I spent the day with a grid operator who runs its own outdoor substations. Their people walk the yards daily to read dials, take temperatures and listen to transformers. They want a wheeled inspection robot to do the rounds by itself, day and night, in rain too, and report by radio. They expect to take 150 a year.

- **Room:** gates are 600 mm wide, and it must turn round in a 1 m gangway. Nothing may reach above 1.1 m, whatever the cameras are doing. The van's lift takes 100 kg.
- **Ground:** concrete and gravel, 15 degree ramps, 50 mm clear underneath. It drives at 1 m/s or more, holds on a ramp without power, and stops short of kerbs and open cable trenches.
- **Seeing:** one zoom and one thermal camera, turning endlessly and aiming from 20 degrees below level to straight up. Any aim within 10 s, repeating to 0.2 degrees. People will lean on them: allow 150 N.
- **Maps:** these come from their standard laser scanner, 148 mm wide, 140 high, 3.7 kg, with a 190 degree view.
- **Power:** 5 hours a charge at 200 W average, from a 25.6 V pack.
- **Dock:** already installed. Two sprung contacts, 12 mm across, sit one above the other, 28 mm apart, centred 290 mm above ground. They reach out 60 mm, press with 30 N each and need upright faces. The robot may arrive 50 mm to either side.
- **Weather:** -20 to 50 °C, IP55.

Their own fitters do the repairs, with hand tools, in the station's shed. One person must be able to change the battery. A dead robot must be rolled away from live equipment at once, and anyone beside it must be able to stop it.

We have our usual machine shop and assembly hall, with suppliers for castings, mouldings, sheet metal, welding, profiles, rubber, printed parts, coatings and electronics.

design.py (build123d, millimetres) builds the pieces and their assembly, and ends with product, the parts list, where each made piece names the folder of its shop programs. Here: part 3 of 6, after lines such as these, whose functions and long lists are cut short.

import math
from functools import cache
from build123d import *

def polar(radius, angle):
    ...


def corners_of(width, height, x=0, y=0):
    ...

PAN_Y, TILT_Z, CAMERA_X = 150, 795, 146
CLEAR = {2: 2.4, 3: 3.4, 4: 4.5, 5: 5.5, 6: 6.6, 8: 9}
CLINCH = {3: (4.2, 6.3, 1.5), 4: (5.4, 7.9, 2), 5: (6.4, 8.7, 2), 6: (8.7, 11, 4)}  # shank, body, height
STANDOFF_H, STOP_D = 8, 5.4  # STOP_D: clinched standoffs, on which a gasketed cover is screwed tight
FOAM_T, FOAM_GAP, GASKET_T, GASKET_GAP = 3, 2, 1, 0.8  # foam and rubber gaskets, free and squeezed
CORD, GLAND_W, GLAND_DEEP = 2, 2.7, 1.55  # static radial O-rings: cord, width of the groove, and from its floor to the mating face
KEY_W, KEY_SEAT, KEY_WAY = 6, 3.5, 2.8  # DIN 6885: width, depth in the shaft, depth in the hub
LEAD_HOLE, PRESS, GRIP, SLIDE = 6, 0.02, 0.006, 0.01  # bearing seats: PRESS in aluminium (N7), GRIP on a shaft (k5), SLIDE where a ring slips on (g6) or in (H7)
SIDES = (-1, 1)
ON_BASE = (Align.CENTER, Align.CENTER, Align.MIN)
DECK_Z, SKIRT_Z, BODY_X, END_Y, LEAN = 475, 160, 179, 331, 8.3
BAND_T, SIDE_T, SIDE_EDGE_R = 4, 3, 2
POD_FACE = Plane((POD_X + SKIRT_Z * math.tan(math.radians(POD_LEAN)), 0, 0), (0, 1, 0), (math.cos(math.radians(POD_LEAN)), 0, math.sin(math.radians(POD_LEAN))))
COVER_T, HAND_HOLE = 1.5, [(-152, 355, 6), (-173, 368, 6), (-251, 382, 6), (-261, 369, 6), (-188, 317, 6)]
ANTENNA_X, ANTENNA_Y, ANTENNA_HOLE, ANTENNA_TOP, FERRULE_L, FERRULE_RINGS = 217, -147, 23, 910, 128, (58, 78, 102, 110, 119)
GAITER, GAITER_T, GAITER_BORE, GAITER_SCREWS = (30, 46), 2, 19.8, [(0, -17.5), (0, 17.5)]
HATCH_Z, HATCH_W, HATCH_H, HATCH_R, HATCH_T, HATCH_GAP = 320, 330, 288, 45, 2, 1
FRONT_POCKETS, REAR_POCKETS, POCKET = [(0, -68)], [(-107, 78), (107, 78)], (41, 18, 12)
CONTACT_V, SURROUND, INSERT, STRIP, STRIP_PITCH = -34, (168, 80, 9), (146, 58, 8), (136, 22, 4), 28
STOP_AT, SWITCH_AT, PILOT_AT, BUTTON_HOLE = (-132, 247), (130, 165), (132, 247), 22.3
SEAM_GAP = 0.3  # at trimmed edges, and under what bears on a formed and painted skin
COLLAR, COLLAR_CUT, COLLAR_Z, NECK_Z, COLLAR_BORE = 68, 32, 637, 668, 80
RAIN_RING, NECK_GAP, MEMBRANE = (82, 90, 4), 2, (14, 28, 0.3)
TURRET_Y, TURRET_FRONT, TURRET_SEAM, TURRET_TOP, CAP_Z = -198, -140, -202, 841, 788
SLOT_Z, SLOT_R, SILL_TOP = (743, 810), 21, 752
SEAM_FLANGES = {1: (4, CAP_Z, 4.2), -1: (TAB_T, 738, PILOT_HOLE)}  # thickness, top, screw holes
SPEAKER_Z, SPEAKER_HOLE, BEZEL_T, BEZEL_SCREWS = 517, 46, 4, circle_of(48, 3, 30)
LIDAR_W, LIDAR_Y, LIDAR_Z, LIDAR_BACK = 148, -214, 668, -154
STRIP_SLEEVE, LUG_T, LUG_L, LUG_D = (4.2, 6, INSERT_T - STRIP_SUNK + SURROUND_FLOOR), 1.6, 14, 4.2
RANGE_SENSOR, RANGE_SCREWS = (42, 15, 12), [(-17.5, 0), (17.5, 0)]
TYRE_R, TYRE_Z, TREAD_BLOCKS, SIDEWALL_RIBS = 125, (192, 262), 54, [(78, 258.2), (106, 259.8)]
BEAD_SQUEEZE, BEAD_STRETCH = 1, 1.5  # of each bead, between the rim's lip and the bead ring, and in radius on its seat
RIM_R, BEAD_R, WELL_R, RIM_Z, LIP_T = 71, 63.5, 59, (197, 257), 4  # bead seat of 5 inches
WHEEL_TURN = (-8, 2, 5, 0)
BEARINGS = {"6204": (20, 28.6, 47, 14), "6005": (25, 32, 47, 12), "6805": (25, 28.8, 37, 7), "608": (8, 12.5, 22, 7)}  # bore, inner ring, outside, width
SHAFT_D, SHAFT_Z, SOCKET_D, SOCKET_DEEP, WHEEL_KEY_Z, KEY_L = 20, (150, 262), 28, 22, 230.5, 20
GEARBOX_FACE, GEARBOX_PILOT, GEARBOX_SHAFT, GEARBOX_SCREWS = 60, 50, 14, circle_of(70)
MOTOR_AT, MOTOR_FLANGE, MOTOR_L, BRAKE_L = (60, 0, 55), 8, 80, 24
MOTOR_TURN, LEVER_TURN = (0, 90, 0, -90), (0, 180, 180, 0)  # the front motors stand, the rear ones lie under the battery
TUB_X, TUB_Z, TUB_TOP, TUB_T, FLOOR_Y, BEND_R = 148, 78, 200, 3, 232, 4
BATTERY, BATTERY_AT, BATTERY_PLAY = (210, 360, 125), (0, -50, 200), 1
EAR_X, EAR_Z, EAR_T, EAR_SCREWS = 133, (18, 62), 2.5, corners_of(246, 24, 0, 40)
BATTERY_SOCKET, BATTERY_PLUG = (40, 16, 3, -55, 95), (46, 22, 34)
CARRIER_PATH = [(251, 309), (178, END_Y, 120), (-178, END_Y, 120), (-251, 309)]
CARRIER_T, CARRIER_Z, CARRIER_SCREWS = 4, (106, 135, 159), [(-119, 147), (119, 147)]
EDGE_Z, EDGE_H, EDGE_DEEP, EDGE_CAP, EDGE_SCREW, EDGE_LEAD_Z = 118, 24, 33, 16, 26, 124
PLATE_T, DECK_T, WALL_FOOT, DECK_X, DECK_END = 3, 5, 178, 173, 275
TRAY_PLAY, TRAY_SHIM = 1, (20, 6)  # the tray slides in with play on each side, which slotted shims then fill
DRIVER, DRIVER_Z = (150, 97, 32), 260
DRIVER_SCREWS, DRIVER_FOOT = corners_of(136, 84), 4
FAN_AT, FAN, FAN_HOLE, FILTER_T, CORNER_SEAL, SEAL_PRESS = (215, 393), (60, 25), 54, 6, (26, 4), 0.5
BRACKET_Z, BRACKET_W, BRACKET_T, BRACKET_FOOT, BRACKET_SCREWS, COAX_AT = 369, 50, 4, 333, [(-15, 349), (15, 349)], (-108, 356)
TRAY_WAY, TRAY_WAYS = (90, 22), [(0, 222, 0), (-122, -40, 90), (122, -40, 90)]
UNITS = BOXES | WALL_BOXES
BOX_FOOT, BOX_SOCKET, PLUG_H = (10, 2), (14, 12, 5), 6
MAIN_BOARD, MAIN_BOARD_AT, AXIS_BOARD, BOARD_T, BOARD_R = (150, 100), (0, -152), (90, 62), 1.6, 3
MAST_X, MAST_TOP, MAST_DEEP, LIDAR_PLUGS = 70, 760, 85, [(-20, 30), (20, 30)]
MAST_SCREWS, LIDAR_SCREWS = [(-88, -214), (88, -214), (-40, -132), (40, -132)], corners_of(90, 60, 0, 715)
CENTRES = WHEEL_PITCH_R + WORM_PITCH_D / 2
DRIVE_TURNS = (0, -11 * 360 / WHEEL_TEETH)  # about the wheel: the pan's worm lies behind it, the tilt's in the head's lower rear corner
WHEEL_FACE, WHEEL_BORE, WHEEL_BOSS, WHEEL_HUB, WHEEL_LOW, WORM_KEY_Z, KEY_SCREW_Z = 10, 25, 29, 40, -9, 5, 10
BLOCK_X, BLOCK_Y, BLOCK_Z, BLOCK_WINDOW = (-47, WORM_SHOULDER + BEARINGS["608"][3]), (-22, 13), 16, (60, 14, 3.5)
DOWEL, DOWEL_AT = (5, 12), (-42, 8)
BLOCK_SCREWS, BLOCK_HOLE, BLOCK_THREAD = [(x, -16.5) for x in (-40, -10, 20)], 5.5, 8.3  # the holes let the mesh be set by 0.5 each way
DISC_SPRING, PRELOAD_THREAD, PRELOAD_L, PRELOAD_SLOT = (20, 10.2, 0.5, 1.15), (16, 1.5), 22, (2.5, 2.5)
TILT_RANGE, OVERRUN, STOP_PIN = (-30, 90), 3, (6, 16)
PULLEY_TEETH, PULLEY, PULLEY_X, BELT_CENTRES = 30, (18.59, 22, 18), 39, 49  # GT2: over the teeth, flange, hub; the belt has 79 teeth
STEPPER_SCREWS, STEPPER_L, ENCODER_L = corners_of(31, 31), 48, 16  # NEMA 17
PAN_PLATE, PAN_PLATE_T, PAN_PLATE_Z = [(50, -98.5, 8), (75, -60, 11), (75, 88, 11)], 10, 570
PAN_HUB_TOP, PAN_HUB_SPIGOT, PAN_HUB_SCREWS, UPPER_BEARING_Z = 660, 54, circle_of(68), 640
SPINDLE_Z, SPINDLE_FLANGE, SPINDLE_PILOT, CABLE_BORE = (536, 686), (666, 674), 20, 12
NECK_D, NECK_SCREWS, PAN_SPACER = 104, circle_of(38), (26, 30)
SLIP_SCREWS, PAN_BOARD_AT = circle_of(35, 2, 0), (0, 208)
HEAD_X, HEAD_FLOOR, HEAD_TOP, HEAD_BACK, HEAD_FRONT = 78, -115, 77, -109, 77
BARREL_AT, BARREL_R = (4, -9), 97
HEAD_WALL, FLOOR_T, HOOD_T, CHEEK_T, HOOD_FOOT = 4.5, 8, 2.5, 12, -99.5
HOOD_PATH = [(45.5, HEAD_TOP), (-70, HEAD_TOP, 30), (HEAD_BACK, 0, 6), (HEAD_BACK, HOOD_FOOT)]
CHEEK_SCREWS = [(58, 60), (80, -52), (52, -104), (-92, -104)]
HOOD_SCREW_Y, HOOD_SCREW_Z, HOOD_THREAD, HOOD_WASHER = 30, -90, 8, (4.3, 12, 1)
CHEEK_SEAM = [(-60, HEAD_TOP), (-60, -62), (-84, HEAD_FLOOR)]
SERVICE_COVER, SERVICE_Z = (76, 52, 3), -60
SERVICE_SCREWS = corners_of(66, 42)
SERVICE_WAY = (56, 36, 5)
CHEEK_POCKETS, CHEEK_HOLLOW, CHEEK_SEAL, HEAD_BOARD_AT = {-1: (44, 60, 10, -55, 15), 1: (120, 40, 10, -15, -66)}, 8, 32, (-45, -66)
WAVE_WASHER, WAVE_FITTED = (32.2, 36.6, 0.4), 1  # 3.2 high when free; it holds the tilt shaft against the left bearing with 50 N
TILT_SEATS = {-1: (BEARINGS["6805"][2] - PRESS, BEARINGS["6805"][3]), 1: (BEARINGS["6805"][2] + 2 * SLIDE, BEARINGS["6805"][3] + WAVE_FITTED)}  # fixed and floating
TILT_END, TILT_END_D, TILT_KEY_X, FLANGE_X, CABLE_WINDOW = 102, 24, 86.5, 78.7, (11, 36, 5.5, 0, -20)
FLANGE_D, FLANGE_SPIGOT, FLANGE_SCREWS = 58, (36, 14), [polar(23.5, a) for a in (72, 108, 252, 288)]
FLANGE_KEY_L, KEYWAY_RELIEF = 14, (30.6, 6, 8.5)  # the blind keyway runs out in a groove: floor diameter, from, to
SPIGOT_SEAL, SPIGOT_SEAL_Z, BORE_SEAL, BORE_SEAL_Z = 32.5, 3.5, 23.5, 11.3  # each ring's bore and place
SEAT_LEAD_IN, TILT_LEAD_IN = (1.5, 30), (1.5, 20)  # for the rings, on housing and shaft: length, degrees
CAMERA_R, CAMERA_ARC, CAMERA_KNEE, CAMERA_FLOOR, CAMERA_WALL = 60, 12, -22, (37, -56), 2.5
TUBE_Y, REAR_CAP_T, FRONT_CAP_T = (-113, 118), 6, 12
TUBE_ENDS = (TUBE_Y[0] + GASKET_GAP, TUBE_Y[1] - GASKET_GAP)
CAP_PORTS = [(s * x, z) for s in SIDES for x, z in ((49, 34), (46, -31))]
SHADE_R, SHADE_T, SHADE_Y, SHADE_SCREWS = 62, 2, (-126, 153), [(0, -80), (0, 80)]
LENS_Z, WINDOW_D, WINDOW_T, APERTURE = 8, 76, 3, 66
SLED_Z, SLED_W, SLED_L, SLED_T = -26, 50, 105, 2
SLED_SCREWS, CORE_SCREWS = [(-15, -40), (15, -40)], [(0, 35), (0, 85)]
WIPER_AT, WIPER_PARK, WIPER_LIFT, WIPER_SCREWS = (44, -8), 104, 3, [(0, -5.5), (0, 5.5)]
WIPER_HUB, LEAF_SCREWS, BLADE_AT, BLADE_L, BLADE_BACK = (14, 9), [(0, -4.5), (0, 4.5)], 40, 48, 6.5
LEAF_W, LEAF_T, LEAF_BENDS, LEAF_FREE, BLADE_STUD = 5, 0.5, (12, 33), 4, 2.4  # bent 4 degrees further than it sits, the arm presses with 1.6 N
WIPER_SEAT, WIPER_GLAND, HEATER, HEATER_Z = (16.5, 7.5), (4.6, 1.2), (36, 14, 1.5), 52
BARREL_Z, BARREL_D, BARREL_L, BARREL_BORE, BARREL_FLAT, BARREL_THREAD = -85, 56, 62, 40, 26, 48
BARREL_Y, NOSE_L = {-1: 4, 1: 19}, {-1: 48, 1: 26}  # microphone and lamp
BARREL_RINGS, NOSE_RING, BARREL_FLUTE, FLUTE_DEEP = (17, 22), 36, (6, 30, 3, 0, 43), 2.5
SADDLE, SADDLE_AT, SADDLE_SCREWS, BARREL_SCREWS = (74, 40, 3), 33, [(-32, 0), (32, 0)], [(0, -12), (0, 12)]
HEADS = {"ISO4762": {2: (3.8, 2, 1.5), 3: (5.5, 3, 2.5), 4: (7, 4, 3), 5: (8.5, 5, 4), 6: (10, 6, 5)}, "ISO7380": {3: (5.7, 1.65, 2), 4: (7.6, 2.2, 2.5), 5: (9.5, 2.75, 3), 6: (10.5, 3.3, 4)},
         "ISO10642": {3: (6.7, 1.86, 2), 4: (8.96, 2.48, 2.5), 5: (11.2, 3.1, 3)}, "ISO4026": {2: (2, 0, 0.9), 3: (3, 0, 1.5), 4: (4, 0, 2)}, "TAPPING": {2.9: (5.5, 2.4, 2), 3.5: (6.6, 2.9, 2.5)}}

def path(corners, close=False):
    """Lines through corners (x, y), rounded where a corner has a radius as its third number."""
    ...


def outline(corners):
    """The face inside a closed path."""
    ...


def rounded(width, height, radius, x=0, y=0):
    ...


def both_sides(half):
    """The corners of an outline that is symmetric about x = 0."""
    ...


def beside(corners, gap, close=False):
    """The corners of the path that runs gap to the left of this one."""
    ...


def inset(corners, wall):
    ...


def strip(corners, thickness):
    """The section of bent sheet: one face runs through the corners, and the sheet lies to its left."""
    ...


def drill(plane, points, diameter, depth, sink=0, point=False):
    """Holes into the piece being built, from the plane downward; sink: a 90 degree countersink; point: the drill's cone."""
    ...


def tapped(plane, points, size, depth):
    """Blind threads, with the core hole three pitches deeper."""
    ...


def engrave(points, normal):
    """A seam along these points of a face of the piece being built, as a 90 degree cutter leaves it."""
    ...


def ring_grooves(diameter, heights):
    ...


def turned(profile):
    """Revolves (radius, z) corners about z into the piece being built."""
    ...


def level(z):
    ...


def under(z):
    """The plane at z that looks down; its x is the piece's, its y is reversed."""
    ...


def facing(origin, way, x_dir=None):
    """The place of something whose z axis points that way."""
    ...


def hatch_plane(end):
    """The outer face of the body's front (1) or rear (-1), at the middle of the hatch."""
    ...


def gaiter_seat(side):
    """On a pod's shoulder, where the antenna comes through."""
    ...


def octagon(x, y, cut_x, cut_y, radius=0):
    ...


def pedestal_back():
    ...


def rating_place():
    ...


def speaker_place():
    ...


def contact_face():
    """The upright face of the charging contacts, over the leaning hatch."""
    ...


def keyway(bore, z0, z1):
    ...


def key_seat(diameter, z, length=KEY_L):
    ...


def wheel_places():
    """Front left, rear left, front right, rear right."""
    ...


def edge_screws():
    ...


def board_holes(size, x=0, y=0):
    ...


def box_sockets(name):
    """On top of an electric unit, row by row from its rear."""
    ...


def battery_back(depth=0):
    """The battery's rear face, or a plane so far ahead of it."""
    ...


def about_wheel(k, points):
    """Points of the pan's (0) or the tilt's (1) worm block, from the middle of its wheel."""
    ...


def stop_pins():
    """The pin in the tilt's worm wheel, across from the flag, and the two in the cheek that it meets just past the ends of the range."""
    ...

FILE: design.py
def pan_hub_profile():
    seat, foot, spigot, top = (BEARINGS["6005"][2] - PRESS) / 2, PAN_PLATE_Z + PAN_PLATE_T, PAN_HUB_SPIGOT / 2 - 0.03, PAN_HUB_TOP
    lower = PAN_PLATE_Z + BEARINGS["6005"][3] + 0.2  # clear of the lower outer ring
    return [(27, top), (28, top - 1), (28, foot + 8, 1), (39.5, foot + 8), (39.5, foot), (spigot, foot), (spigot, PAN_PLATE_Z + 0.5), (spigot - 0.5, PAN_PLATE_Z),
            (seat + 0.5, PAN_PLATE_Z), (seat, PAN_PLATE_Z + 0.5), (seat, lower), (seat - 2.5, lower), (seat - 2.5, UPPER_BEARING_Z), (seat, UPPER_BEARING_Z), (seat, top - 0.7), (seat + 0.4, top)]


def make_pan_hub():
    with BuildPart() as part:
        turned(pan_hub_profile())
        drill(level(PAN_PLATE_Z + PAN_PLATE_T + 8), PAN_HUB_SCREWS, CLEAR[5], 8)
    return part.part


def spindle_profile():
    """From the top: pilot, flange, seal land with its lead-in, tight seat of the upper bearing, sliding seat of the rest, relief, M25 x 1.5 thread, bore."""
    (low, top), (below, above), pilot = SPINDLE_Z, SPINDLE_FLANGE, SPINDLE_PILOT / 2 - 0.02
    r, tight, easy = WHEEL_BORE / 2, (WHEEL_BORE + GRIP) / 2, (WHEEL_BORE - SLIDE) / 2
    shoulder, relief = UPPER_BEARING_Z + BEARINGS["6005"][3], PAN_PLATE_Z - BLOCK_Z + WHEEL_LOW + 0.5
    return [(pilot - 0.5, top), (pilot, top - 0.5), (pilot, above), (24.5, above), (24.5, below), (15, below), (15, shoulder + 1.5), (14.3, shoulder), (tight, shoulder), (tight, UPPER_BEARING_Z),
            (easy, UPPER_BEARING_Z - 1), (easy, relief + 3), (r - 1.2, relief + 3), (r - 1.2, relief), (r, relief), (r, low + 1.2), (r - 1.2, low), (CABLE_BORE / 2, low), (CABLE_BORE / 2, top)]


def make_pan_spindle():
    with BuildPart() as part:
        turned(spindle_profile())
        key_seat(WHEEL_BORE, PAN_PLATE_Z - BLOCK_Z + WORM_KEY_Z)
        drill(level(SPINDLE_FLANGE[1]), NECK_SCREWS, 5, SPINDLE_FLANGE[1] - SPINDLE_FLANGE[0])
    return part.part


def pan_spacer_profile():
    (bore, outside), length = PAN_SPACER, UPPER_BEARING_Z - PAN_PLATE_Z - BEARINGS["6005"][3]
    return [(outside / 2, length), (outside / 2, 0), (bore / 2 + 0.5, 0), (bore / 2, 0.5), (bore / 2, length - 0.5), (bore / 2 + 0.5, length)]


def make_pan_spacer():
    """Between the inner rings: the nut clamps wheel, rings and spacer against the spindle's shoulder, and no ball feels it."""
    return revolved(pan_spacer_profile())


def neck_profile():
    r, bore, top, seat = NECK_D / 2, SPINDLE_PILOT / 2 + 0.02, TILT_Z + HEAD_FLOOR, SPINDLE_FLANGE[1]
    return [(r - 0.5, top), (r, top - 0.5), (r, NECK_Z + NECK_GAP), (r - 3, NECK_Z + NECK_GAP), (r - 4, seat), (bore + 0.6, seat), (bore, seat + 0.6), (bore, top)]


def make_neck():
    with BuildPart() as part:
        turned(neck_profile())
        drill(level(TILT_Z + HEAD_FLOOR), NECK_SCREWS, CLEAR[5], 12)
    return part.part


@cache
def head_profile(gap):
    """The head seen from the side, gap under its skin."""
    box = [(0, HEAD_TOP), *HOOD_PATH[1:3], (HEAD_BACK, HEAD_FLOOR, 13), (60, HEAD_FLOOR, 14), (HEAD_FRONT, -104, 12), (HEAD_FRONT, 0)]
    with BuildSketch() as profile:
        with Locations(BARREL_AT):
            Circle(BARREL_R - gap)
        add(outline([(-20, -100), (120, -100), (120, HEAD_TOP - gap), (-20, HEAD_TOP - gap)]), mode=Mode.INTERSECT)
        add(outline(inset(box, gap)))
        fillet(profile.vertices().sort_by_distance((HEAD_FRONT, -72, 0))[0], 8 + gap)
    return profile.sketch.face()


@cache
def head_section():
    """The extruded front and floor of the head."""
    with BuildSketch() as section:
        add(head_profile(0))
        add(head_profile(HEAD_WALL), mode=Mode.SUBTRACT)
        add(head_profile(1) & rounded(300, 2 * FLOOR_T, 0, 0, HEAD_FLOOR))
        with Locations(*CHEEK_SCREWS):
            Circle(7)
        add(outline([(HOOD_PATH[0][0] + FOAM_GAP, 100), (HOOD_PATH[0][0] + FOAM_GAP, 0), (-102, -90), (-102, HOOD_FOOT - FOAM_GAP), (-120, HOOD_FOOT - FOAM_GAP), (-120, 100)]), mode=Mode.SUBTRACT)
    return section.sketch.face()


def make_head_shell():
    with BuildPart() as part:
        extrude(Plane.YZ * head_section(), HEAD_X, both=True)
        for s in SIDES:
            extrude(Plane.YZ.offset(s * HEAD_X) * head_profile(HOOD_T), CHEEK_T, both=True, mode=Mode.SUBTRACT)
            tapped(Plane(facing((s * (HEAD_X - CHEEK_T), 0, 0), (s, 0, 0))), [(y, s * z) for y, z in CHEEK_SCREWS], 4, 9)
        drill(level(HEAD_FLOOR + FLOOR_T), [(0, 0)], SPINDLE_PILOT, FLOOR_T)
        drill(level(HEAD_FLOOR + FLOOR_T), NECK_SCREWS, CLEAR[5], FLOOR_T)
    return part.part


def hood_screws():
    x = HEAD_X - CHEEK_T / 2
    return [place for s in SIDES for place in (Pos(s * x, HOOD_SCREW_Y, HEAD_TOP), facing((s * x, HEAD_BACK, HOOD_SCREW_Z), (0, -1, 0)))]


def cheek_faces(side):
    return [Plane(facing((side * x, 0, 0), (way, 0, 0))) for x, way in ((HEAD_X - CHEEK_T, -side), (HEAD_X, side))]


def cheek_outline():
    return head_profile(HOOD_T + 0.04)


def cheek_pocket(side):
    return Plane.YZ.offset(side * (HEAD_X - CHEEK_T)) * rounded(*CHEEK_POCKETS[side])


def cheek_seam(side):
    return [(side * HEAD_X, y, z) for y, z in CHEEK_SEAM]


def cheek(side):
    inner, outer = cheek_faces(side)
    with BuildPart() as part:
        extrude(Plane.YZ.offset(side * (HEAD_X - CHEEK_T / 2)) * cheek_outline(), CHEEK_T / 2, both=True)
        extrude(cheek_pocket(side), side * CHEEK_HOLLOW, mode=Mode.SUBTRACT)
        drill(inner, [(0, 0)], *TILT_SEATS[side], sink=38)
        drill(inner, [(0, 0)], CHEEK_SEAL, CHEEK_T)
        drill(outer, [(y, side * z) for y, z in CHEEK_SCREWS], CLEAR[4], CHEEK_T, sink=9)
        engrave(cheek_seam(side), (side, 0, 0))
        for place in hood_screws():
            if place.position.X * side > 0:
                tapped(Plane(place).offset(-HOOD_T), [(0, 0)], 4, HOOD_THREAD)
        if side < 0:
            tapped(inner, [(y, x) for x, y in about_wheel(1, BLOCK_SCREWS)], 4, BLOCK_THREAD)
            drill(inner, [(y, x) for x, y in about_wheel(1, [DOWEL_AT])], DOWEL[0], DOWEL[1] / 2 + 1, point=True)
            drill(inner, [(y, x) for x, y in stop_pins()[1:]], STOP_PIN[0], STOP_PIN[1] / 2 + 1, point=True)
        else:
            tapped(inner, [(y, -z) for y, z in board_holes(AXIS_BOARD, *HEAD_BOARD_AT)], 3, 7)
    return part.part


def make_left_cheek():
    return cheek(-1)


def make_right_cheek():
    return cheek(1)


def make_head_hood():
    back = Plane(facing((0, HEAD_BACK, SERVICE_Z), (0, -1, 0)))
    with BuildPart() as part:
        extrude(Plane.YZ * strip(HOOD_PATH, HOOD_T), HEAD_X, both=True)
        extrude(back * rounded(*SERVICE_WAY), -HOOD_T, mode=Mode.SUBTRACT)
        drill(back, SERVICE_SCREWS, CLINCH[3][0], HOOD_T)
        for place in hood_screws():
            drill(Plane(place), [(0, 0)], 5.2, HOOD_T)
    return part.part


def make_service_cover():
    with BuildPart() as part:
        extrude(rounded(*SERVICE_COVER), COVER_T)
        drill(level(COVER_T), SERVICE_SCREWS, 3.6, COVER_T)
    return part.part


def make_service_gasket():
    with BuildPart() as part:
        extrude(rounded(*SERVICE_COVER), -GASKET_T)
        extrude(rounded(*SERVICE_WAY), -GASKET_T, mode=Mode.SUBTRACT)
        drill(Plane.XY, SERVICE_SCREWS, CLEAR[3], GASKET_T)
    return part.part


def tilt_shaft_profile():
    """z runs toward the worm wheel's end. The cheeks slip on by hand, with their bearings in them."""
    end, r, inner = TILT_END_D / 2 - 0.01, (WHEEL_BORE - SLIDE) / 2, HEAD_X - CHEEK_T
    lead, angle = TILT_LEAD_IN
    tip = [(end - lead * math.tan(math.radians(angle)), TILT_END), (end, TILT_END - lead), (end, FLANGE_X), (r, FLANGE_X - 1)]
    wheel, collar = inner - BLOCK_Z + WHEEL_LOW, -inner
    return [*tip, (r, wheel), (14.25, wheel), (14.25, collar), (r, collar), *((a, -z) for a, z in tip[::-1]), (CABLE_BORE / 2, -TILT_END), (CABLE_BORE / 2, TILT_END)]


def tilt_keys():
    """Diameter, place and length of the three key seats."""
    return [(WHEEL_BORE, HEAD_X - CHEEK_T - BLOCK_Z + WORM_KEY_Z, KEY_L), *((TILT_END_D, -s * TILT_KEY_X, FLANGE_KEY_L) for s in SIDES)]


def make_tilt_shaft():
    with BuildPart() as part:
        turned(tilt_shaft_profile())
        for seat in tilt_keys():
            key_seat(*seat)
        extrude(Plane.YZ * rounded(*CABLE_WINDOW), 15, mode=Mode.SUBTRACT)  # the cameras' cables enter here
    return part.part

def flange_profile():
    """z = 0 is the face that bears on the camera housing."""
    r, bore, (spigot, length), back = FLANGE_D / 2, TILT_END_D / 2, FLANGE_SPIGOT, FLANGE_X - CAMERA_X + CAMERA_R
    return [(spigot / 2 - 0.55, length), (spigot / 2 - 0.05, length - 0.5), (spigot / 2 - 0.05, 0), (r, 0), (r, back), (bore + 0.3, back), (bore, back + 0.3), (bore, length)]


def flange_grooves():
    """Floor diameter and ends of the O-ring groove on the spigot, of the one in the bore, and of the keyway's relief."""
    glands = (FLANGE_SPIGOT[0] - 2 * GLAND_DEEP, SPIGOT_SEAL_Z), (TILT_END_D + 2 * GLAND_DEEP, BORE_SEAL_Z)
    return [*((floor, z - GLAND_W / 2, z + GLAND_W / 2) for floor, z in glands), KEYWAY_RELIEF]


def make_tilt_flange():
    back = FLANGE_X - CAMERA_X + CAMERA_R
    with BuildPart() as part:
        turned(flange_profile())
        for mouth, (floor, start, end) in zip((FLANGE_SPIGOT[0], 0, 0), flange_grooves()):
            revolve(Plane.XZ * outline([(mouth / 2, start), (floor / 2, start), (floor / 2, end), (mouth / 2, end)]), Axis.Z, mode=Mode.SUBTRACT)
        keyway(TILT_END_D, back, KEYWAY_RELIEF[1])
        drill(under(back), FLANGE_SCREWS, CLEAR[4], -back, sink=9)
        drill(Plane.YZ.offset(FLANGE_D / 2), [(0, back / 2)], 4, 15)
    return part.part


def camera_outline():
    return both_sides([(*CAMERA_FLOOR, 5), (CAMERA_R, CAMERA_KNEE, 5), (CAMERA_R, CAMERA_ARC + CAMERA_R, CAMERA_R)])


@cache
def camera_section():
    """The extruded tube: thick sides for the flange, a thick floor, four screw bosses, and a rib under the shade."""
    with BuildSketch() as room:
        add(outline(inset(camera_outline(), CAMERA_WALL)))
        add(outline(both_sides([(CAMERA_R - 6, CAMERA_FLOOR[1] + 5), (CAMERA_R - 6, CAMERA_ARC + CAMERA_R - 3.5)])), mode=Mode.INTERSECT)
        with Locations(*CAP_PORTS):
            Circle(5, mode=Mode.SUBTRACT)
    with BuildSketch() as section:
        with Locations((0, CAMERA_ARC)):
            Circle(SHADE_R)
            Rectangle(14, 70, align=(Align.CENTER, Align.MIN), mode=Mode.INTERSECT)
        add(outline(camera_outline()))
        add(room.sketch, mode=Mode.SUBTRACT)
    return section.sketch.face()


def flange_place(side):
    """On the housing's inner wall."""
    return facing((-side * CAMERA_R, 0, 0), (side, 0, 0), (0, 0, 1))


def forward(y):
    """The plane across a camera housing that looks forward; its x is reversed."""
    return Plane((0, y, 0), (-1, 0, 0), (0, 1, 0))


def saddle_seat(side):
    return Plane(facing((0, BARREL_Y[side] + SADDLE_AT, CAMERA_FLOOR[1]), (0, 0, -1)))


def camera_tube(side):
    wall, floor = Plane(flange_place(side)).offset(8), saddle_seat(side)
    seat, (lead, angle) = FLANGE_SPIGOT[0] / 2, SEAT_LEAD_IN
    with BuildPart() as part:
        extrude(Plane.XZ.offset(-TUBE_ENDS[0]) * camera_section(), TUBE_ENDS[1] - TUBE_ENDS[0], dir=(0, 1, 0))
        tapped(Plane.XZ.offset(-TUBE_ENDS[0]), CAP_PORTS, 3, 8)
        tapped(forward(TUBE_ENDS[1]), CAP_PORTS, 3, 8)
        drill(wall, [(0, 0)], FLANGE_SPIGOT[0], 8)
        with Locations(flange_place(side)):
            Cone(seat + lead * math.tan(math.radians(angle)), seat, lead, align=ON_BASE, mode=Mode.SUBTRACT)
        drill(wall, FLANGE_SCREWS, 4, 8)
        drill(floor, SADDLE_SCREWS, 4, 6)
        drill(floor, [(0, 0)], LEAD_HOLE, 6)
        drill(level(CAMERA_ARC + SHADE_R), SHADE_SCREWS, 3, 7)
    return part.part


def make_thermal_tube():
    return camera_tube(-1)


def make_zoom_tube():
    return camera_tube(1)


def make_camera_gasket():
    with BuildPart() as part:
        extrude(camera_section(), GASKET_T / 2, both=True)
        drill(level(GASKET_T / 2), CAP_PORTS, CLEAR[3], GASKET_T)
    return part.part


def make_rear_cap():
    face = Plane.XZ.offset(REAR_CAP_T - TUBE_Y[0])
    with BuildPart() as part:
        extrude(face * outline(camera_outline()), -REAR_CAP_T)
        chamfer(part.faces().sort_by(Axis.Y)[0].edges(), 1.5)
        drill(face, CAP_PORTS, CLEAR[3], REAR_CAP_T, sink=6.8)
    return part.part


def make_thermal_front():
    face, back = forward(TUBE_Y[1] + FRONT_CAP_T), Plane.XZ.offset(-TUBE_Y[1])
    with BuildPart() as part:
        extrude(face * outline(camera_outline()), -FRONT_CAP_T)
        drill(face, CAP_PORTS, CLEAR[3], FRONT_CAP_T)
        drill(face, CAP_PORTS, 6, 3)
        drill(face, [(0, LENS_Z)], WINDOW_D + 1, WINDOW_T)
        drill(face, [(0, LENS_Z)], APERTURE, FRONT_CAP_T)
        tapped(back, SLED_SCREWS, 3, 7)
    return part.part


def make_zoom_front():
    back = Plane(facing((WIPER_AT[0], TUBE_Y[1], WIPER_AT[1]), (0, -1, 0)))
    with BuildPart() as part:
        add(make_thermal_front())
        drill(back, [(0, 0)], *WIPER_SEAT)
        drill(back.offset(-WIPER_SEAT[1]), [(0, 0)], *WIPER_GLAND)
        drill(back, [(0, 0)], 3.3, FRONT_CAP_T)
        drill(back, WIPER_SCREWS, CLEAR[2], FRONT_CAP_T)
    return part.part


def shade(side):
    top, (rear, front) = CAMERA_ARC + SHADE_R, SHADE_Y
    with BuildPart() as part:
        extrude(Plane.XZ * strip([(-SHADE_R, CAMERA_KNEE), (-SHADE_R, top, SHADE_R), (SHADE_R, top, SHADE_R), (SHADE_R, CAMERA_KNEE)], SHADE_T), 200, both=True)
        edge = CAMERA_ARC - 2
        ears = [(rear, 80), (rear, -6, 3), (rear + 12, -6, 3), (rear + 15, edge, 2), (front - 36, edge, 2), (front - 33, CAMERA_KNEE + 2, 3), (front - 20, CAMERA_KNEE + 2, 3), (front, edge, 2), (front, 80)]
        extrude(Plane.YZ * outline(ears), 100, both=True, mode=Mode.INTERSECT)
        with Locations(Pos(0, 0, CAMERA_ARC) * Rot(0, side * 19, 0) * Pos(-side * SHADE_R, 0, -20)):  # room for the tilt flange
            Box(40, FLANGE_D + 4, 40, mode=Mode.SUBTRACT)
        drill(level(top + SHADE_T), SHADE_SCREWS, 3.6, 4)
    return part.part


def make_thermal_shade():
    return shade(-1)


def make_zoom_shade():
    return shade(1)


def make_camera_sled():
    with BuildPart() as part:
        extrude(Plane.YZ * strip([(TUBE_Y[1], SLED_Z - 20), (TUBE_Y[1], SLED_Z, 2 * SLED_T), (TUBE_Y[1] - SLED_L, SLED_Z)], SLED_T), SLED_W / 2, both=True)
        drill(forward(TUBE_Y[1]), SLED_SCREWS, 3.6, SLED_T)
        drill(level(SLED_Z), CORE_SCREWS, 3.6, SLED_T)
    return part.part


def window_ring_profile():
    return [(WINDOW_D / 2 - 0.5, 5), (WINDOW_D / 2, 4.5), (WINDOW_D / 2, 0), (15, 0), (15, 2), (19.5, 2), (19.5, 4), (20.5, 5)]


def make_window_ring():
    with BuildPart() as part:
        turned(window_ring_profile())
    return part.part


def wiper_set_seat():
    return Plane(facing((-WIPER_HUB[0] / 2, 0, 2.5), (-1, 0, 0)))


def make_wiper_hub():
    diameter, height = WIPER_HUB
    with BuildPart() as part:
        add(ring(3, diameter, height))
        drill(wiper_set_seat(), [(0, 0)], 2, diameter / 2)
        tapped(level(height), LEAF_SCREWS, 2, 5)
    return part.part


def make_wiper_arm():
    """A leaf spring; the blade rocks on a stud in its tip."""
    (diameter, root), (down, out), tip = WIPER_HUB, LEAF_BENDS, BLADE_AT + 4
    with BuildPart() as part:
        extrude(Plane.XZ * strip([(-diameter, root), (down, root, 4 * LEAF_T), (out, BLADE_BACK, 5 * LEAF_T), (tip, BLADE_BACK)], LEAF_T), diameter, both=True)
        with BuildSketch():
            Circle(diameter / 2)
            add(rounded(tip, LEAF_W, 2, tip / 2))
            with Locations(*LEAF_SCREWS):
                Circle(CLEAR[2] / 2, mode=Mode.SUBTRACT)
            with Locations((BLADE_AT, 0)):
                Circle(BLADE_STUD / 2 + 0.1, mode=Mode.SUBTRACT)
        extrude(amount=2 * root, mode=Mode.INTERSECT)
    return part.part


def barrel_profile():
    """From the mouth: M48 x 1 thread, relief, body with a round tail, bore."""
    r, thread, mouth = BARREL_D / 2, BARREL_THREAD / 2, BARREL_L + 9
    return [(thread - 0.8, mouth), (thread, mouth - 0.8), (thread, BARREL_L + 2), (thread - 0.8, BARREL_L + 2), (thread - 0.8, BARREL_L), (r, BARREL_L), (r, 0, 11), (0, 0),
            (0, 6), (BARREL_BORE / 2, 6), (BARREL_BORE / 2, mouth)]


def barrel_flute(side):
    return Plane.XZ.offset(-side * BARREL_D / 2) * rounded(*BARREL_FLUTE)


def make_barrel():
    flat = Plane((BARREL_FLAT, 0, SADDLE_AT), (0, 1, 0), (1, 0, 0))
    with BuildPart() as part:
        turned(barrel_profile())
        split(bisect_by=flat, keep=Keep.BOTTOM)
        drill(flat, BARREL_SCREWS, 4, 8)
        drill(flat, [(0, 0)], LEAD_HOLE, 8)
        ring_grooves(BARREL_D, BARREL_RINGS)
        for s in SIDES:
            extrude(barrel_flute(s), FLUTE_DEEP, both=True, mode=Mode.SUBTRACT)
    return part.part


def nose_profile(side):
    """Screwed onto the barrel: the lamp's bezel (1) or the microphone's nose (-1)."""
    r, thread, length = BARREL_D / 2 + 0.5 * side, BARREL_THREAD / 2, NOSE_L[side]
    mouth = [(20, 12), (20, length - 4), (25.5, length - 4), (25.5, length)] if side > 0 else [(20, 12), (20, length - 12), (5, length - 12), (5, length - 4), (10, length - 4), (10, length)]
    return [(r, length, 1.5), (r, 0.8), (r - 0.8, 0), (thread, 0), (thread, 12), *mouth]


def make_lamp_bezel():
    with BuildPart() as part:
        turned(nose_profile(1))
    return part.part


def make_microphone_nose():
    with BuildPart() as part:
        turned(nose_profile(-1))
        ring_grooves(BARREL_D - 1, [NOSE_RING])
    return part.part


def make_barrel_saddle():
    with BuildPart() as part:
        extrude(rounded(*SADDLE[:2], 5), -SADDLE[2])
        drill(Plane.XY, SADDLE_SCREWS, CLEAR[4], SADDLE[2])
        drill(Plane.XY, BARREL_SCREWS, 5, SADDLE[2], sink=9)
        drill(Plane.XY, [(0, 0)], LEAD_HOLE, SADDLE[2])
    return part.part


def revolved(profile):
    with BuildPart() as part:
        turned(profile)
    return part.part


def stepped(start, *steps):
    """A round solid from z = start: (diameter, z) up to each step."""
    corners, z = [(0, start)], start
    for diameter, end in steps:
        corners, z = [*corners, (diameter / 2, z), (diameter / 2, end)], end
    return revolved([*corners, (0, z)])


def ring(bore, outside, height):
    return revolved([(bore / 2, 0), (outside / 2, 0), (outside / 2, height), (bore / 2, height)])


@cache
def screw(kind, size, length):
    (head, high, key), r = HEADS[kind][size], size / 2
    tip = [(0.1 * size, -length), (r, 0.8 * size - length)] if kind == "TAPPING" else [(0.78 * r, -length), (r, 0.12 * size - length)]
    top = {"ISO4762": [(r, 0), (head / 2, 0), (head / 2, 0.9 * high), (0.45 * head, high)], "ISO10642": [(r, -high), (head / 2, 0)], "ISO4026": [(r, 0)],
           "ISO7380": [(r, 0), (head / 2, 0), (0.46 * head, 0.4 * high), (0.25 * head, high)], "TAPPING": [(r, 0), (head / 2, 0), (head / 2, 0.55 * high), (0.33 * head, high)]}[kind]
    with BuildPart() as part:
        turned([(0, -length), *tip, *top, (0, top[-1][1])])
        with BuildSketch(level(top[-1][1])):
            RegularPolygon(key / 2, 6, major_radius=False)
        extrude(amount=-0.55 * (high or size), mode=Mode.SUBTRACT)
    return part.part


def nut(size, flats, height, collar=0):
    with BuildPart() as part:
        with BuildSketch():
            RegularPolygon(flats / 2, 6, major_radius=False)
        extrude(amount=height)
        if collar:
            turned([(0, height), (0.47 * flats, height), (0.4 * flats, height + collar), (0, height + collar)])
        drill(level(height + collar), [(0, 0)], size, height + collar)
    return part.part


def clinch_nut(size):
    shank, body, height = CLINCH[size]
    return revolved([(size / 2, -0.9), (shank / 2, -0.9), (shank / 2, 0), (body / 2, 0), (body / 2, height), (size / 2, height)])


def make_wheel_nut():
    with BuildPart() as part:  # DIN 6927 M12, tightened to 45 N m; its flange spans the hub's bore
        add(nut(12, 18, 12))
        turned([(6, 0), (13, 0), (13, 1.8), (8.5, 3.6), (6, 3.6)])
    return part.part


def make_ring_terminal():
    with BuildPart() as part:
        extrude(rounded(12, 8, 3.9, 2), LUG_T)
        with Locations((LUG_L - 3.5, 0, LUG_D / 2 + 0.1)):
            Cylinder(LUG_D / 2, 7, rotation=(0, 90, 0))
        drill(level(LUG_T), [(0, 0)], 4.3, LUG_T)
    return part.part


def make_edge_trim():
    length, width = TRAY_WAY
    slot = lambda z, grow: level(z) * rounded(length + 2 * grow, width + 2 * grow, width / 2 + grow)
    with BuildPart() as part:
        extrude(slot(0, 2), 1.5)
        extrude(slot(0, 0), -PLATE_T)
        extrude(slot(-PLATE_T, 0.45), -1)
        extrude(slot(2, -1), -8, mode=Mode.SUBTRACT)
    return part.part


def foam_strip(length):
    with BuildPart() as part:
        Box(length, FOAM_T, FOAM_T, align=ON_BASE)
    return part.part


def make_tray_shim():
    side, slot = TRAY_SHIM
    with BuildPart() as part:
        extrude(rounded(side, side, 2), TRAY_PLAY)
        extrude(rounded(side + slot, slot, slot / 2, side / 2), TRAY_PLAY, mode=Mode.SUBTRACT)
    return part.part


def make_wiper_seal():
    with BuildPart() as part:
        Torus(2, 0.5)
    return part.part


def o_ring(bore):
    with BuildPart() as part:
        Torus((bore + CORD) / 2, CORD / 2)
    return part.part


def inner_ring(number):
    return ring(*BEARINGS[number][:2], BEARINGS[number][3])


def outer_ring(number):
    _, inner, outside, width = BEARINGS[number]
    r, land = inner / 2 + 0.05, (inner + 2 * outside) / 6 - 0.5
    return revolved([(r, 0.3), (land, 0.3), (land, 0), (outside / 2, 0), (outside / 2, width), (land, width), (land, width - 0.3), (r, width - 0.3)])


def shaft_seal(bore, outside, width):
    """Its air side lies on z = 0."""
    r, room = bore / 2, (outside - bore) / 2
    case = [(0.93, 0), (1, 0.1), (1, 0.9), (0.93, 1), (0.76, 1), (0.72, 0.95), (0.72, 0.28)]
    lip = [(0.3, 0.28), (0.25, 0.42), (0.36, 0.6), (0.36, 0.88), (0.23, 0.95), (0, 0.72), (0.2, 0.28), (0.22, 0)]
    return revolved([*((r + a * room, b * width) for a, b in case), *((r + a * width, b * width) for a, b in lip)])


def grommet(bore, hole, wall):
    r = hole / 2
    return revolved([(bore / 2, -2), (r - 0.5, -2), (r + 0.45, -0.5), (r + 0.45, 0), (r, 0), (r, wall), (r + 2, wall), (r + 2, wall + 1.5, 1), (bore / 2, wall + 1.5)])


def make_parallel_key(length=KEY_L):
    with BuildPart() as key:
        with BuildSketch():
            SlotOverall(length, KEY_W)
        extrude(amount=KEY_W)
        chamfer(key.faces().sort_by(Axis.Z)[0].edges() + key.faces().sort_by(Axis.Z)[-1].edges(), 0.3)
    return key.part


def key_place(diameter, z):
    return facing((diameter / 2 - KEY_SEAT, 0, z), (1, 0, 0), (0, 0, 1))


def keyed(shaft, z):
    """A motor's or gearbox's shaft with the 5 mm key that it is sold with."""
    with BuildPart() as part:
        add(shaft)
        extrude(Plane.YZ * rounded(5, 16, 2.5, 0, z), GEARBOX_SHAFT / 2 + 2)
    return part.part


def make_standoff():
    with BuildPart() as part:
        add([nut(3, 5.5, STANDOFF_H), stepped(-5, (3, 2))])
    return part.part


def make_eye_bolt():
    with BuildPart() as part:  # DIN 580 M8
        turned([(0, -13), (4, -13), (4, 0), (10, 0), (10, 2), (6, 6), (0, 6)])
        with Locations((0, 0, 18.2)):
            Torus(14, 3.9, rotation=(90, 0, 0))
    return part.part


def make_tyre():
    (inner, outer), middle, bead = TYRE_Z, sum(TYRE_Z) / 2, RIM_Z[1] - LIP_T + BEAD_SQUEEZE
    half = [(BEAD_R - BEAD_STRETCH, bead), (RIM_R + 0.2, bead), (RIM_R + 0.2, RIM_Z[1] - 1), (92, outer + 1, 50), (TYRE_R - 2, outer - 6, 15), (TYRE_R, middle + 10),
            (TYRE_R - 3, middle + 10), (TYRE_R - 3, middle + 7), (TYRE_R, middle + 7)]
    with BuildPart() as part:
        turned([*half, *((c[0], 2 * middle - c[1], *c[2:]) for c in half[::-1])])
        for r, z in SIDEWALL_RIBS:
            add(ring(2 * r - 2, 2 * r + 2, 2 * (z + 0.8 - middle)).moved(Pos(0, 0, 2 * middle - z - 0.8)))
        with PolarLocations(TYRE_R, TREAD_BLOCKS), Locations((0, 0, inner), (0, 0, outer)):
            Box(15, 4, 42, mode=Mode.SUBTRACT)
    return part.part


def motor_place():
    return facing(MOTOR_AT, (1, 0, 0))


def make_gearbox_case():
    face, top = TUB_X - TUB_T, Plane(motor_place())
    with BuildPart() as part:
        add(stepped(MOTOR_AT[2] + 30, (59, face), (GEARBOX_PILOT, face + 3)))
        extrude(level(face) * rounded(GEARBOX_FACE, GEARBOX_FACE, 4), -12)
        extrude(level(MOTOR_AT[2]) * rounded(GEARBOX_FACE, GEARBOX_FACE, 4), 30, both=True)
        add(stepped(-31, (54, -12)).moved(top.location))
        extrude(top * rounded(GEARBOX_FACE, GEARBOX_FACE, 4), -12)
        for plane in (level(face), top):
            drill(plane, GEARBOX_SCREWS, 5, 12)
        add(stepped(TUB_X - 102, (17.1, 95), (44.1, 125), (17.1, face + 3)), mode=Mode.SUBTRACT)
        drill(top, [(0, 0)], GEARBOX_PILOT + 0.04, 4)
        add(stepped(-51.35, (24.1, -42), (32.1, -34), (24.1, 0)).moved(top.location), mode=Mode.SUBTRACT)
    return part.part


def make_gearbox_output():
    return keyed(stepped(TUB_X - 101, (17, 95.05), (44, 124.95), (17, TUB_X + 1), (GEARBOX_SHAFT, SHAFT_Z[0] + SOCKET_DEEP - 1)), SHAFT_Z[0] + 11)


def make_gearbox_input():
    with BuildPart() as part:
        add(stepped(-51.3, (24, -41.95), (32, -34.05), (24, -6)))
        drill(level(-6), [(0, 0)], GEARBOX_SHAFT, 25)
        with Locations((0, 0, -31)):
            Box(GEARBOX_SHAFT / 2 + 2.3, 5, 25, align=(Align.MIN, Align.CENTER, Align.MIN), mode=Mode.SUBTRACT)
    return part.part


def make_wheel_motor():
    with BuildPart() as part:
        extrude(rounded(GEARBOX_FACE, GEARBOX_FACE, 4), MOTOR_FLANGE)
        extrude(outline(octagon(30, 30, 18, 18)), MOTOR_L)
        add(stepped(-3, (GEARBOX_PILOT, 0)))
        drill(level(MOTOR_FLANGE), GEARBOX_SCREWS, CLEAR[5], MOTOR_FLANGE)
        add(stepped(-3, (14.1, 14), (35, 70), (10.1, MOTOR_L)), mode=Mode.SUBTRACT)
    return part.part


def make_wheel_rotor():
    return keyed(stepped(-30, (GEARBOX_SHAFT, 14.1), (34, 69.9), (10, MOTOR_L + BRAKE_L + 6)), -19)


def make_wheel_brake():
    with BuildPart() as part:
        add(ring(10.1, 57, BRAKE_L))
        add(stepped(26, (5, 48), (10, 60)).moved(facing((0, 0, BRAKE_L / 2), (1, 0, 0))))  # release lever
    return part.part


def make_wheel_encoder():
    return revolved([(5.1, 0), (26, 0), (26, 20, 3), (0, 20), (0, 8), (5.1, 8)])


def edge_section(grow=0):
    return [(0, -EDGE_H / 2 + 3), (10, -EDGE_H / 2 + 3), (10, -EDGE_H / 2 - grow), (EDGE_DEEP + grow, -EDGE_H / 2 - grow, 11), (EDGE_DEEP + grow, EDGE_H / 2 + grow, 11),
            (10, EDGE_H / 2 + grow), (10, EDGE_H / 2 - 3), (0, EDGE_H / 2 - 3)]


def edge_line():
    """The carrier's outer face between the end caps."""
    line = beside(CARRIER_PATH[::-1], CARRIER_T)
    tip = Vector(*line[0][:2]) + (Vector(*line[1][:2]) - Vector(*line[0][:2])).normalized() * EDGE_CAP
    return Pos(0, 0, EDGE_Z) * path([(tip.X, tip.Y), *line[1:3], (-tip.X, tip.Y)])


def edge_ends():
    line = edge_line()
    return [Plane(line @ k, Vector(0, 0, 1).cross(line % k), (line % k) * (2 * k - 1)) for k in (0, 1)]


def make_safety_edge():
    with BuildPart() as part:
        sweep(edge_ends()[0] * outline(edge_section()), edge_line())
        for place in edge_screws():
            drill(Plane(place), [(0, 0)], 4, CARRIER_T + 8)
    return part.part


def make_edge_cap():
    with BuildPart() as part:
        extrude(outline(edge_section(0.5)), EDGE_CAP)
    return part.part


def make_battery():
    with BuildPart() as part:
        Box(*BATTERY, align=ON_BASE)
        fillet(part.edges() - part.faces().sort_by(Axis.Y)[0].edges(), 5)
        extrude(battery_back() * rounded(2 * EAR_X, EAR_Z[1] - EAR_Z[0], 3, 0, sum(EAR_Z) / 2), -EAR_T)
        drill(battery_back(), EAR_SCREWS, 7, EAR_T)
        back = -BATTERY[1] / 2
        extrude(level(50) * strip([(-60, back), (-60, back - 32, 12), (60, back - 32, 12), (60, back)], 7), 12)  # handle
        extrude(battery_back() * rounded(*BATTERY_SOCKET), -16, mode=Mode.SUBTRACT)
    return part.part


def make_battery_plug():
    with BuildPart() as part:
        extrude(rounded(*BATTERY_PLUG[:2], 3), BATTERY_PLUG[2])
        extrude(rounded(*BATTERY_SOCKET[:3]), -15)
    return part.part


def make_motor_driver():
    with BuildPart() as part:
        extrude(rounded(*DRIVER[:2], 3), DRIVER[2])
        with Locations((0, 0, DRIVER[2] / 2)), GridLocations(DRIVER[0], 40, 2, 2):  # plugs for motors and encoders
            Box(16, 26, 12)
        with Locations((0, -DRIVER[1] / 2, DRIVER[2] / 2 + 8)):  # supply and bus
            Box(120, 12, 12)
        with Locations(level(DRIVER_FOOT)), Locations(*DRIVER_SCREWS):
            Box(14, 13, DRIVER[2], align=ON_BASE, mode=Mode.SUBTRACT)
        drill(level(DRIVER_FOOT), DRIVER_SCREWS, 4.8, DRIVER_FOOT)
    return part.part


def boxed_unit(name):
    """An electric unit with two screw feet, and its sockets on top."""
    width, length, height = UNITS[name][0]
    with BuildPart() as part:
        extrude(rounded(width, length, 3), height)
        extrude(rounded(width + 2 * BOX_FOOT[0], length - 10, 3), BOX_FOOT[1])
        drill(level(BOX_FOOT[1]), [(s * (width + BOX_FOOT[0]) / 2, 0) for s in SIDES], 4.8, BOX_FOOT[1])
        with Locations(level(height)), Locations(*box_sockets(name)):
            Box(*BOX_SOCKET, align=ON_BASE)
        if name in ("Computer", "Stabiliser", "Brake chopper"):
            with Locations((0, 20, height)), GridLocations(8, 0, width // 8 - 1, 1):
                Box(5, length, 16, mode=Mode.SUBTRACT)
    return part.part


def make_fan():
    with BuildPart() as part:
        with BuildSketch():
            RectangleRounded(FAN[0], FAN[0], 4)
            Circle(FAN[0] / 2 - 1.5, mode=Mode.SUBTRACT)
            Circle(13)
        extrude(amount=FAN[1])
        with PolarLocations(20.5, 7), Locations(Pos(0, 0, FAN[1] / 2) * Rot(35, 0, 0)):
            Box(16.6, 1.2, 16)
        drill(level(FAN[1]), corners_of(50, 50), CLEAR[4], FAN[1])
    return part.part


def make_lidar():
    r = LIDAR_W / 2
    with BuildPart() as part:
        turned([(0, LIDAR_Z), (r, LIDAR_Z, 6), (r, SLOT_Z[0] + 8), (r - 2, SLOT_Z[0] + 10), (r - 11, 792), (r - 3, 794), (r - 3, SLOT_Z[1] - 2), (0, SLOT_Z[1] - 2)])
        deep = LIDAR_BACK - LIDAR_Y
        extrude(level(LIDAR_Z) * rounded(LIDAR_W, deep - 12, 4, 0, deep / 2 + 6), SLOT_Z[1] - 2 - LIDAR_Z)
        split(bisect_by=forward(deep), keep=Keep.BOTTOM)
        drill(forward(deep), LIDAR_SCREWS, 6, 11)
        with Locations(level(LIDAR_Z)), Locations(*LIDAR_PLUGS):
            Cylinder(7, 30)
    return part.part


def make_antenna_ferrule():
    with BuildPart() as part:
        turned([(7.95, 3), (10, 3), (10, 36), (8, 36), (8, 39), (10.5, 42), (10.5, FERRULE_L), (0, FERRULE_L), (0, 15), (7.95, 15)])
        ring_grooves(21, FERRULE_RINGS)
    return part.part


def make_antenna():
    top = ANTENNA_TOP - BRACKET_Z
    return revolved([(0, FERRULE_L), (9.5, FERRULE_L), (9.5, top - 18), (10.5, top - 18), (10.5, top, 3), (0, top)])


def make_speaker_bezel():
    r = SPEAKER_HOLE / 2
    with BuildPart() as part:
        turned([(20, -18), (16, -18), (16, -20), (r, -20), (r, 0), (29, 0), (28, BEZEL_T, 2), (19, BEZEL_T), (19, 2), (20, 2)])
        drill(level(BEZEL_T), BEZEL_SCREWS, 2, BEZEL_T - 0.3)
    return part.part


def make_stop_body():
    with BuildPart() as part:
        add(stepped(-15, (22, 0), (29.5, 11), (24, 15)))
        extrude(level(-15) * rounded(15, 15, 2), -30)
    return part.part


def make_main_switch():
    with BuildPart() as part:
        add(stepped(-36, (20, -14), (22, 0), (26, 3), (16, 7)))
        extrude(level(7) * rounded(24, 7, 3), 8)
    return part.part


def make_stepper():
    with BuildPart() as part:  # NEMA 17, with an encoder behind
        extrude(outline(octagon(21.15, 21.15, 4, 4)), -STEPPER_L)
        add(stepped(-STEPPER_L - ENCODER_L, (38, -STEPPER_L), (22, 2)))
        add(stepped(-STEPPER_L - 8, (5.06, 6 - STEPPER_L), (26, -6), (5.06, 2)), mode=Mode.SUBTRACT)
        drill(Plane.XY, STEPPER_SCREWS, 3, 4.5)
    return part.part


def make_wave_washer():
    """Three waves, drawn at the working height."""
    bore, outside, thick = WAVE_WASHER
    wave = (WAVE_FITTED - thick) / 2
    rims = [Edge.make_spline([(*polar(d / 2, a), wave + polar(wave, 3 * a)[0]) for a in range(0, 360, 10)], periodic=True) for d in (bore, outside)]
    with BuildPart() as part:
        extrude(Face.make_surface_from_curves(*rims), thick, dir=(0, 0, 1))
    return part.part


def make_disc_spring():
    """Drawn unloaded, with its outer edge on z = 0."""
    outside, bore, thick, height = DISC_SPRING
    return revolved([(outside / 2, 0), (outside / 2, thick), (bore / 2, height), (bore / 2, height - thick)])


def dowel_pin(diameter, length):
    with BuildPart() as part:
        Cylinder(diameter / 2, length, align=ON_BASE)
        chamfer(part.edges().filter_by(GeomType.CIRCLE), diameter / 10)
    return part.part


def make_stepper_rotor():
    with BuildPart() as part:
        add(stepped(-STEPPER_L - 7, (5, 6.1 - STEPPER_L), (25.6, -6.1), (5, 22)))
        with Locations((-3, 0, 13)):
            Box(2, 5, 18, mode=Mode.SUBTRACT)
    return part.part


def pulley(bore):
    over, flange, hub = PULLEY
    with BuildPart() as part:
        add(stepped(0, (hub, 7), (flange, 8), (over, 15), (flange, 16)))
        with Locations((0, 0, 11.5)), PolarLocations(over / 2, PULLEY_TEETH):
            Box(1.5, 1.2, 7, mode=Mode.SUBTRACT)
        drill(level(16), [(0, 0)], bore, 16)
        drill(Plane.YZ.offset(hub / 2), [(0, 3.5)], 3, hub / 2)
    return part.part


def make_timing_belt():
    """GT2, drawn without its teeth, from the worm's pulley at the origin along +x."""
    with BuildPart() as part:
        with BuildSketch(), Locations((BELT_CENTRES / 2, 0)):
            SlotCenterToCenter(BELT_CENTRES, PULLEY[0] + 1.26)
            SlotCenterToCenter(BELT_CENTRES, PULLEY[0], mode=Mode.SUBTRACT)
        extrude(amount=3, both=True)
    return part.part


def make_spindle_nut():
    with BuildPart() as part:  # KM5
        add(ring(WHEEL_BORE, 38, 7))
        with PolarLocations(19, 4):
            Box(4, 5, 14, mode=Mode.SUBTRACT)
    return part.part


def make_slip_ring():
    with BuildPart() as part:
        add(stepped(0, (44, 2.5), (25, 46)))
        drill(level(46), [(0, 0)], 12, 20)
        drill(level(2.5), SLIP_SCREWS, 4, 2.5)
    return part.part


def camera_core(width, height, length, lens):
    with BuildPart() as part:
        extrude(level(SLED_Z) * rounded(width, length, 3, 0, 100 - length / 2), height)
        add(stepped(100, (lens, TUBE_Y[1] + 4)).moved(facing((0, 0, LENS_Z), (0, 1, 0))))
        drill(under(SLED_Z), [(x, -y) for x, y in CORE_SCREWS], 3, 8)
        extrude(Plane.XZ.offset(length - 100) * rounded(26, 8, 1), 3)  # sockets for supply and Ethernet
    return part.part


def make_wiper_blade():
    with BuildPart() as part:
        extrude(Plane.YZ.offset(BLADE_AT) * outline(both_sides([(0.3, -WIPER_LIFT), (0.6, -0.8), (2.5, -0.8), (2.5, 0)])), BLADE_L / 2, both=True)
    return part.part


def make_blade_holder():
    """Its two cheeks keep it in line with the arm."""
    r, barb = BLADE_STUD / 2, BLADE_BACK + LEAF_T + 0.2
    with BuildPart() as part:
        extrude(Plane.XZ * outline(both_sides([(BLADE_L / 2, 0), (BLADE_L / 2, 4), (3, 5), (3, barb)])), LEAF_W / 2 + 1.2, both=True)
        extrude(Plane.XZ * outline(both_sides([(1.5, BLADE_BACK), (3, BLADE_BACK - 0.5), (3, barb)])), LEAF_W / 2 + 0.1, both=True, mode=Mode.SUBTRACT)
        turned([(0, BLADE_BACK), (r, BLADE_BACK), (r, barb), (r + 0.4, barb), (r - 0.3, barb + 1.5), (0, barb + 1.5)])
    return part.part


def patch(width, height, thickness):
    with BuildPart() as part:
        extrude(rounded(width, height, 2), thickness)
    return part.part


def make_range_sensor():
    width, height, deep = RANGE_SENSOR
    with BuildPart() as part:
        extrude(rounded(width, height, 3), 2)
        extrude(rounded(width - 14, height, 3), deep)
        drill(level(2), RANGE_SCREWS, 3.5, 2)
    return part.part


def make_wiper_motor():
    with BuildPart() as part:
        add(stepped(-48, (16, 0)))
        drill(Plane.XY, [(0, 0)], 3.06, 10)
        drill(Plane.XY, WIPER_SCREWS, 2, 5)
    return part.part


def make_wiper_shaft():
    with BuildPart() as part:
        add(stepped(-9.9, (3, 12.5)))
        with Locations((-2, 0, 10)):
            Box(2, 3, 6, mode=Mode.SUBTRACT)
    return part.part


PLACES = {}


def copies(name, part, places):
    PLACES[name] = list(places)
    return [place * part for place in places]


def within(frames, *places):
    return [frame * place for frame in frames for place in places]


def spots(points, z=0, flip=False):
    return [Pos(x, y, z) * Rot(180 * flip, 0, 0) for x, y in points]


def on_walls(points, x, inward=False):
    """Places on both side walls; the left is the right turned about z."""
    return [turn * facing((x, y, z), (-1 if inward else 1, 0, 0)) for turn in (Rot(0, 0, 180), Pos()) for y, z in points]


if __name__ == "__main__":
    home, flip, ends = [Pos()], Rot(180, 0, 0), [Pos(), Rot(0, 0, 180)]
    up = lambda z: Pos(0, 0, z)
    axles = wheel_places()
    wheels = [place * Rot(0, 0, angle) for place, angle in zip(axles, WHEEL_TURN)]
    gearboxes = [place * Rot(0, 0, angle) for place, angle in zip(axles, MOTOR_TURN)]
    motors = within(gearboxes, motor_place())
    pack, vents = [Pos(*BATTERY_AT)], on_walls([(s * FAN_AT[0], FAN_AT[1]) for s in SIDES], TUB_X + PLATE_T)
    in_corners = lambda y, z: [Pos(SIDE_T - BODY_X, y, z) * flip, Pos(BODY_X - SIDE_T, y, z) * Rot(0, 180, 0)]
    hatches = [hatch_plane(end).location for end in (1, -1)]
    pockets = within(hatches[:1], *spots(FRONT_POCKETS, -HATCH_T)) + within(hatches[1:], *spots(REAR_POCKETS, -HATCH_T))

    surround = within(hatches[1:], Pos(0, CONTACT_V))
    contacts = within(surround, contact_face().location)
    left_face = Plane((-POD_FACE.origin.X, 0, 0), (0, 1, 0), (POD_FACE.z_dir.X, 0, -POD_FACE.z_dir.Z)).location * up(-COVER_T)
    aerials = [Pos(s * ANTENNA_X, ANTENNA_Y, BRACKET_Z) for s in SIDES]
    gaiters = [gaiter_seat(s) for s in SIDES]
    gaiter_bosses = within(gaiters, *spots(GAITER_SCREWS, -SIDE_T, True))
    buttons = spots([STOP_AT, SWITCH_AT, PILOT_AT], DECK_Z + GASKET_GAP)
    seam_sides = lambda s: [Pos(), Pos(0, 2 * TURRET_SEAM + s * SEAM_FLANGES[s][0]) * ends[1]]
    back = [pedestal_back().location]
    on_skin = lambda places: within(places, up(SEAM_GAP))
    rating, speaker = on_skin([rating_place()]), on_skin([speaker_place()])
    pan, head = [Pos(0, PAN_Y)], [Pos(0, PAN_Y, TILT_Z)]
    shaft = within(head, facing((0, 0, 0), (-1, 0, 0), (0, 0, 1)))
    gears = within(pan, up(PAN_PLATE_Z - BLOCK_Z)) + within(shaft, up(HEAD_X - CHEEK_T - BLOCK_Z))
    blocks = [gear * Rot(0, 0, turn) * Pos(0, -CENTRES) for gear, turn in zip(gears, DRIVE_TURNS)]
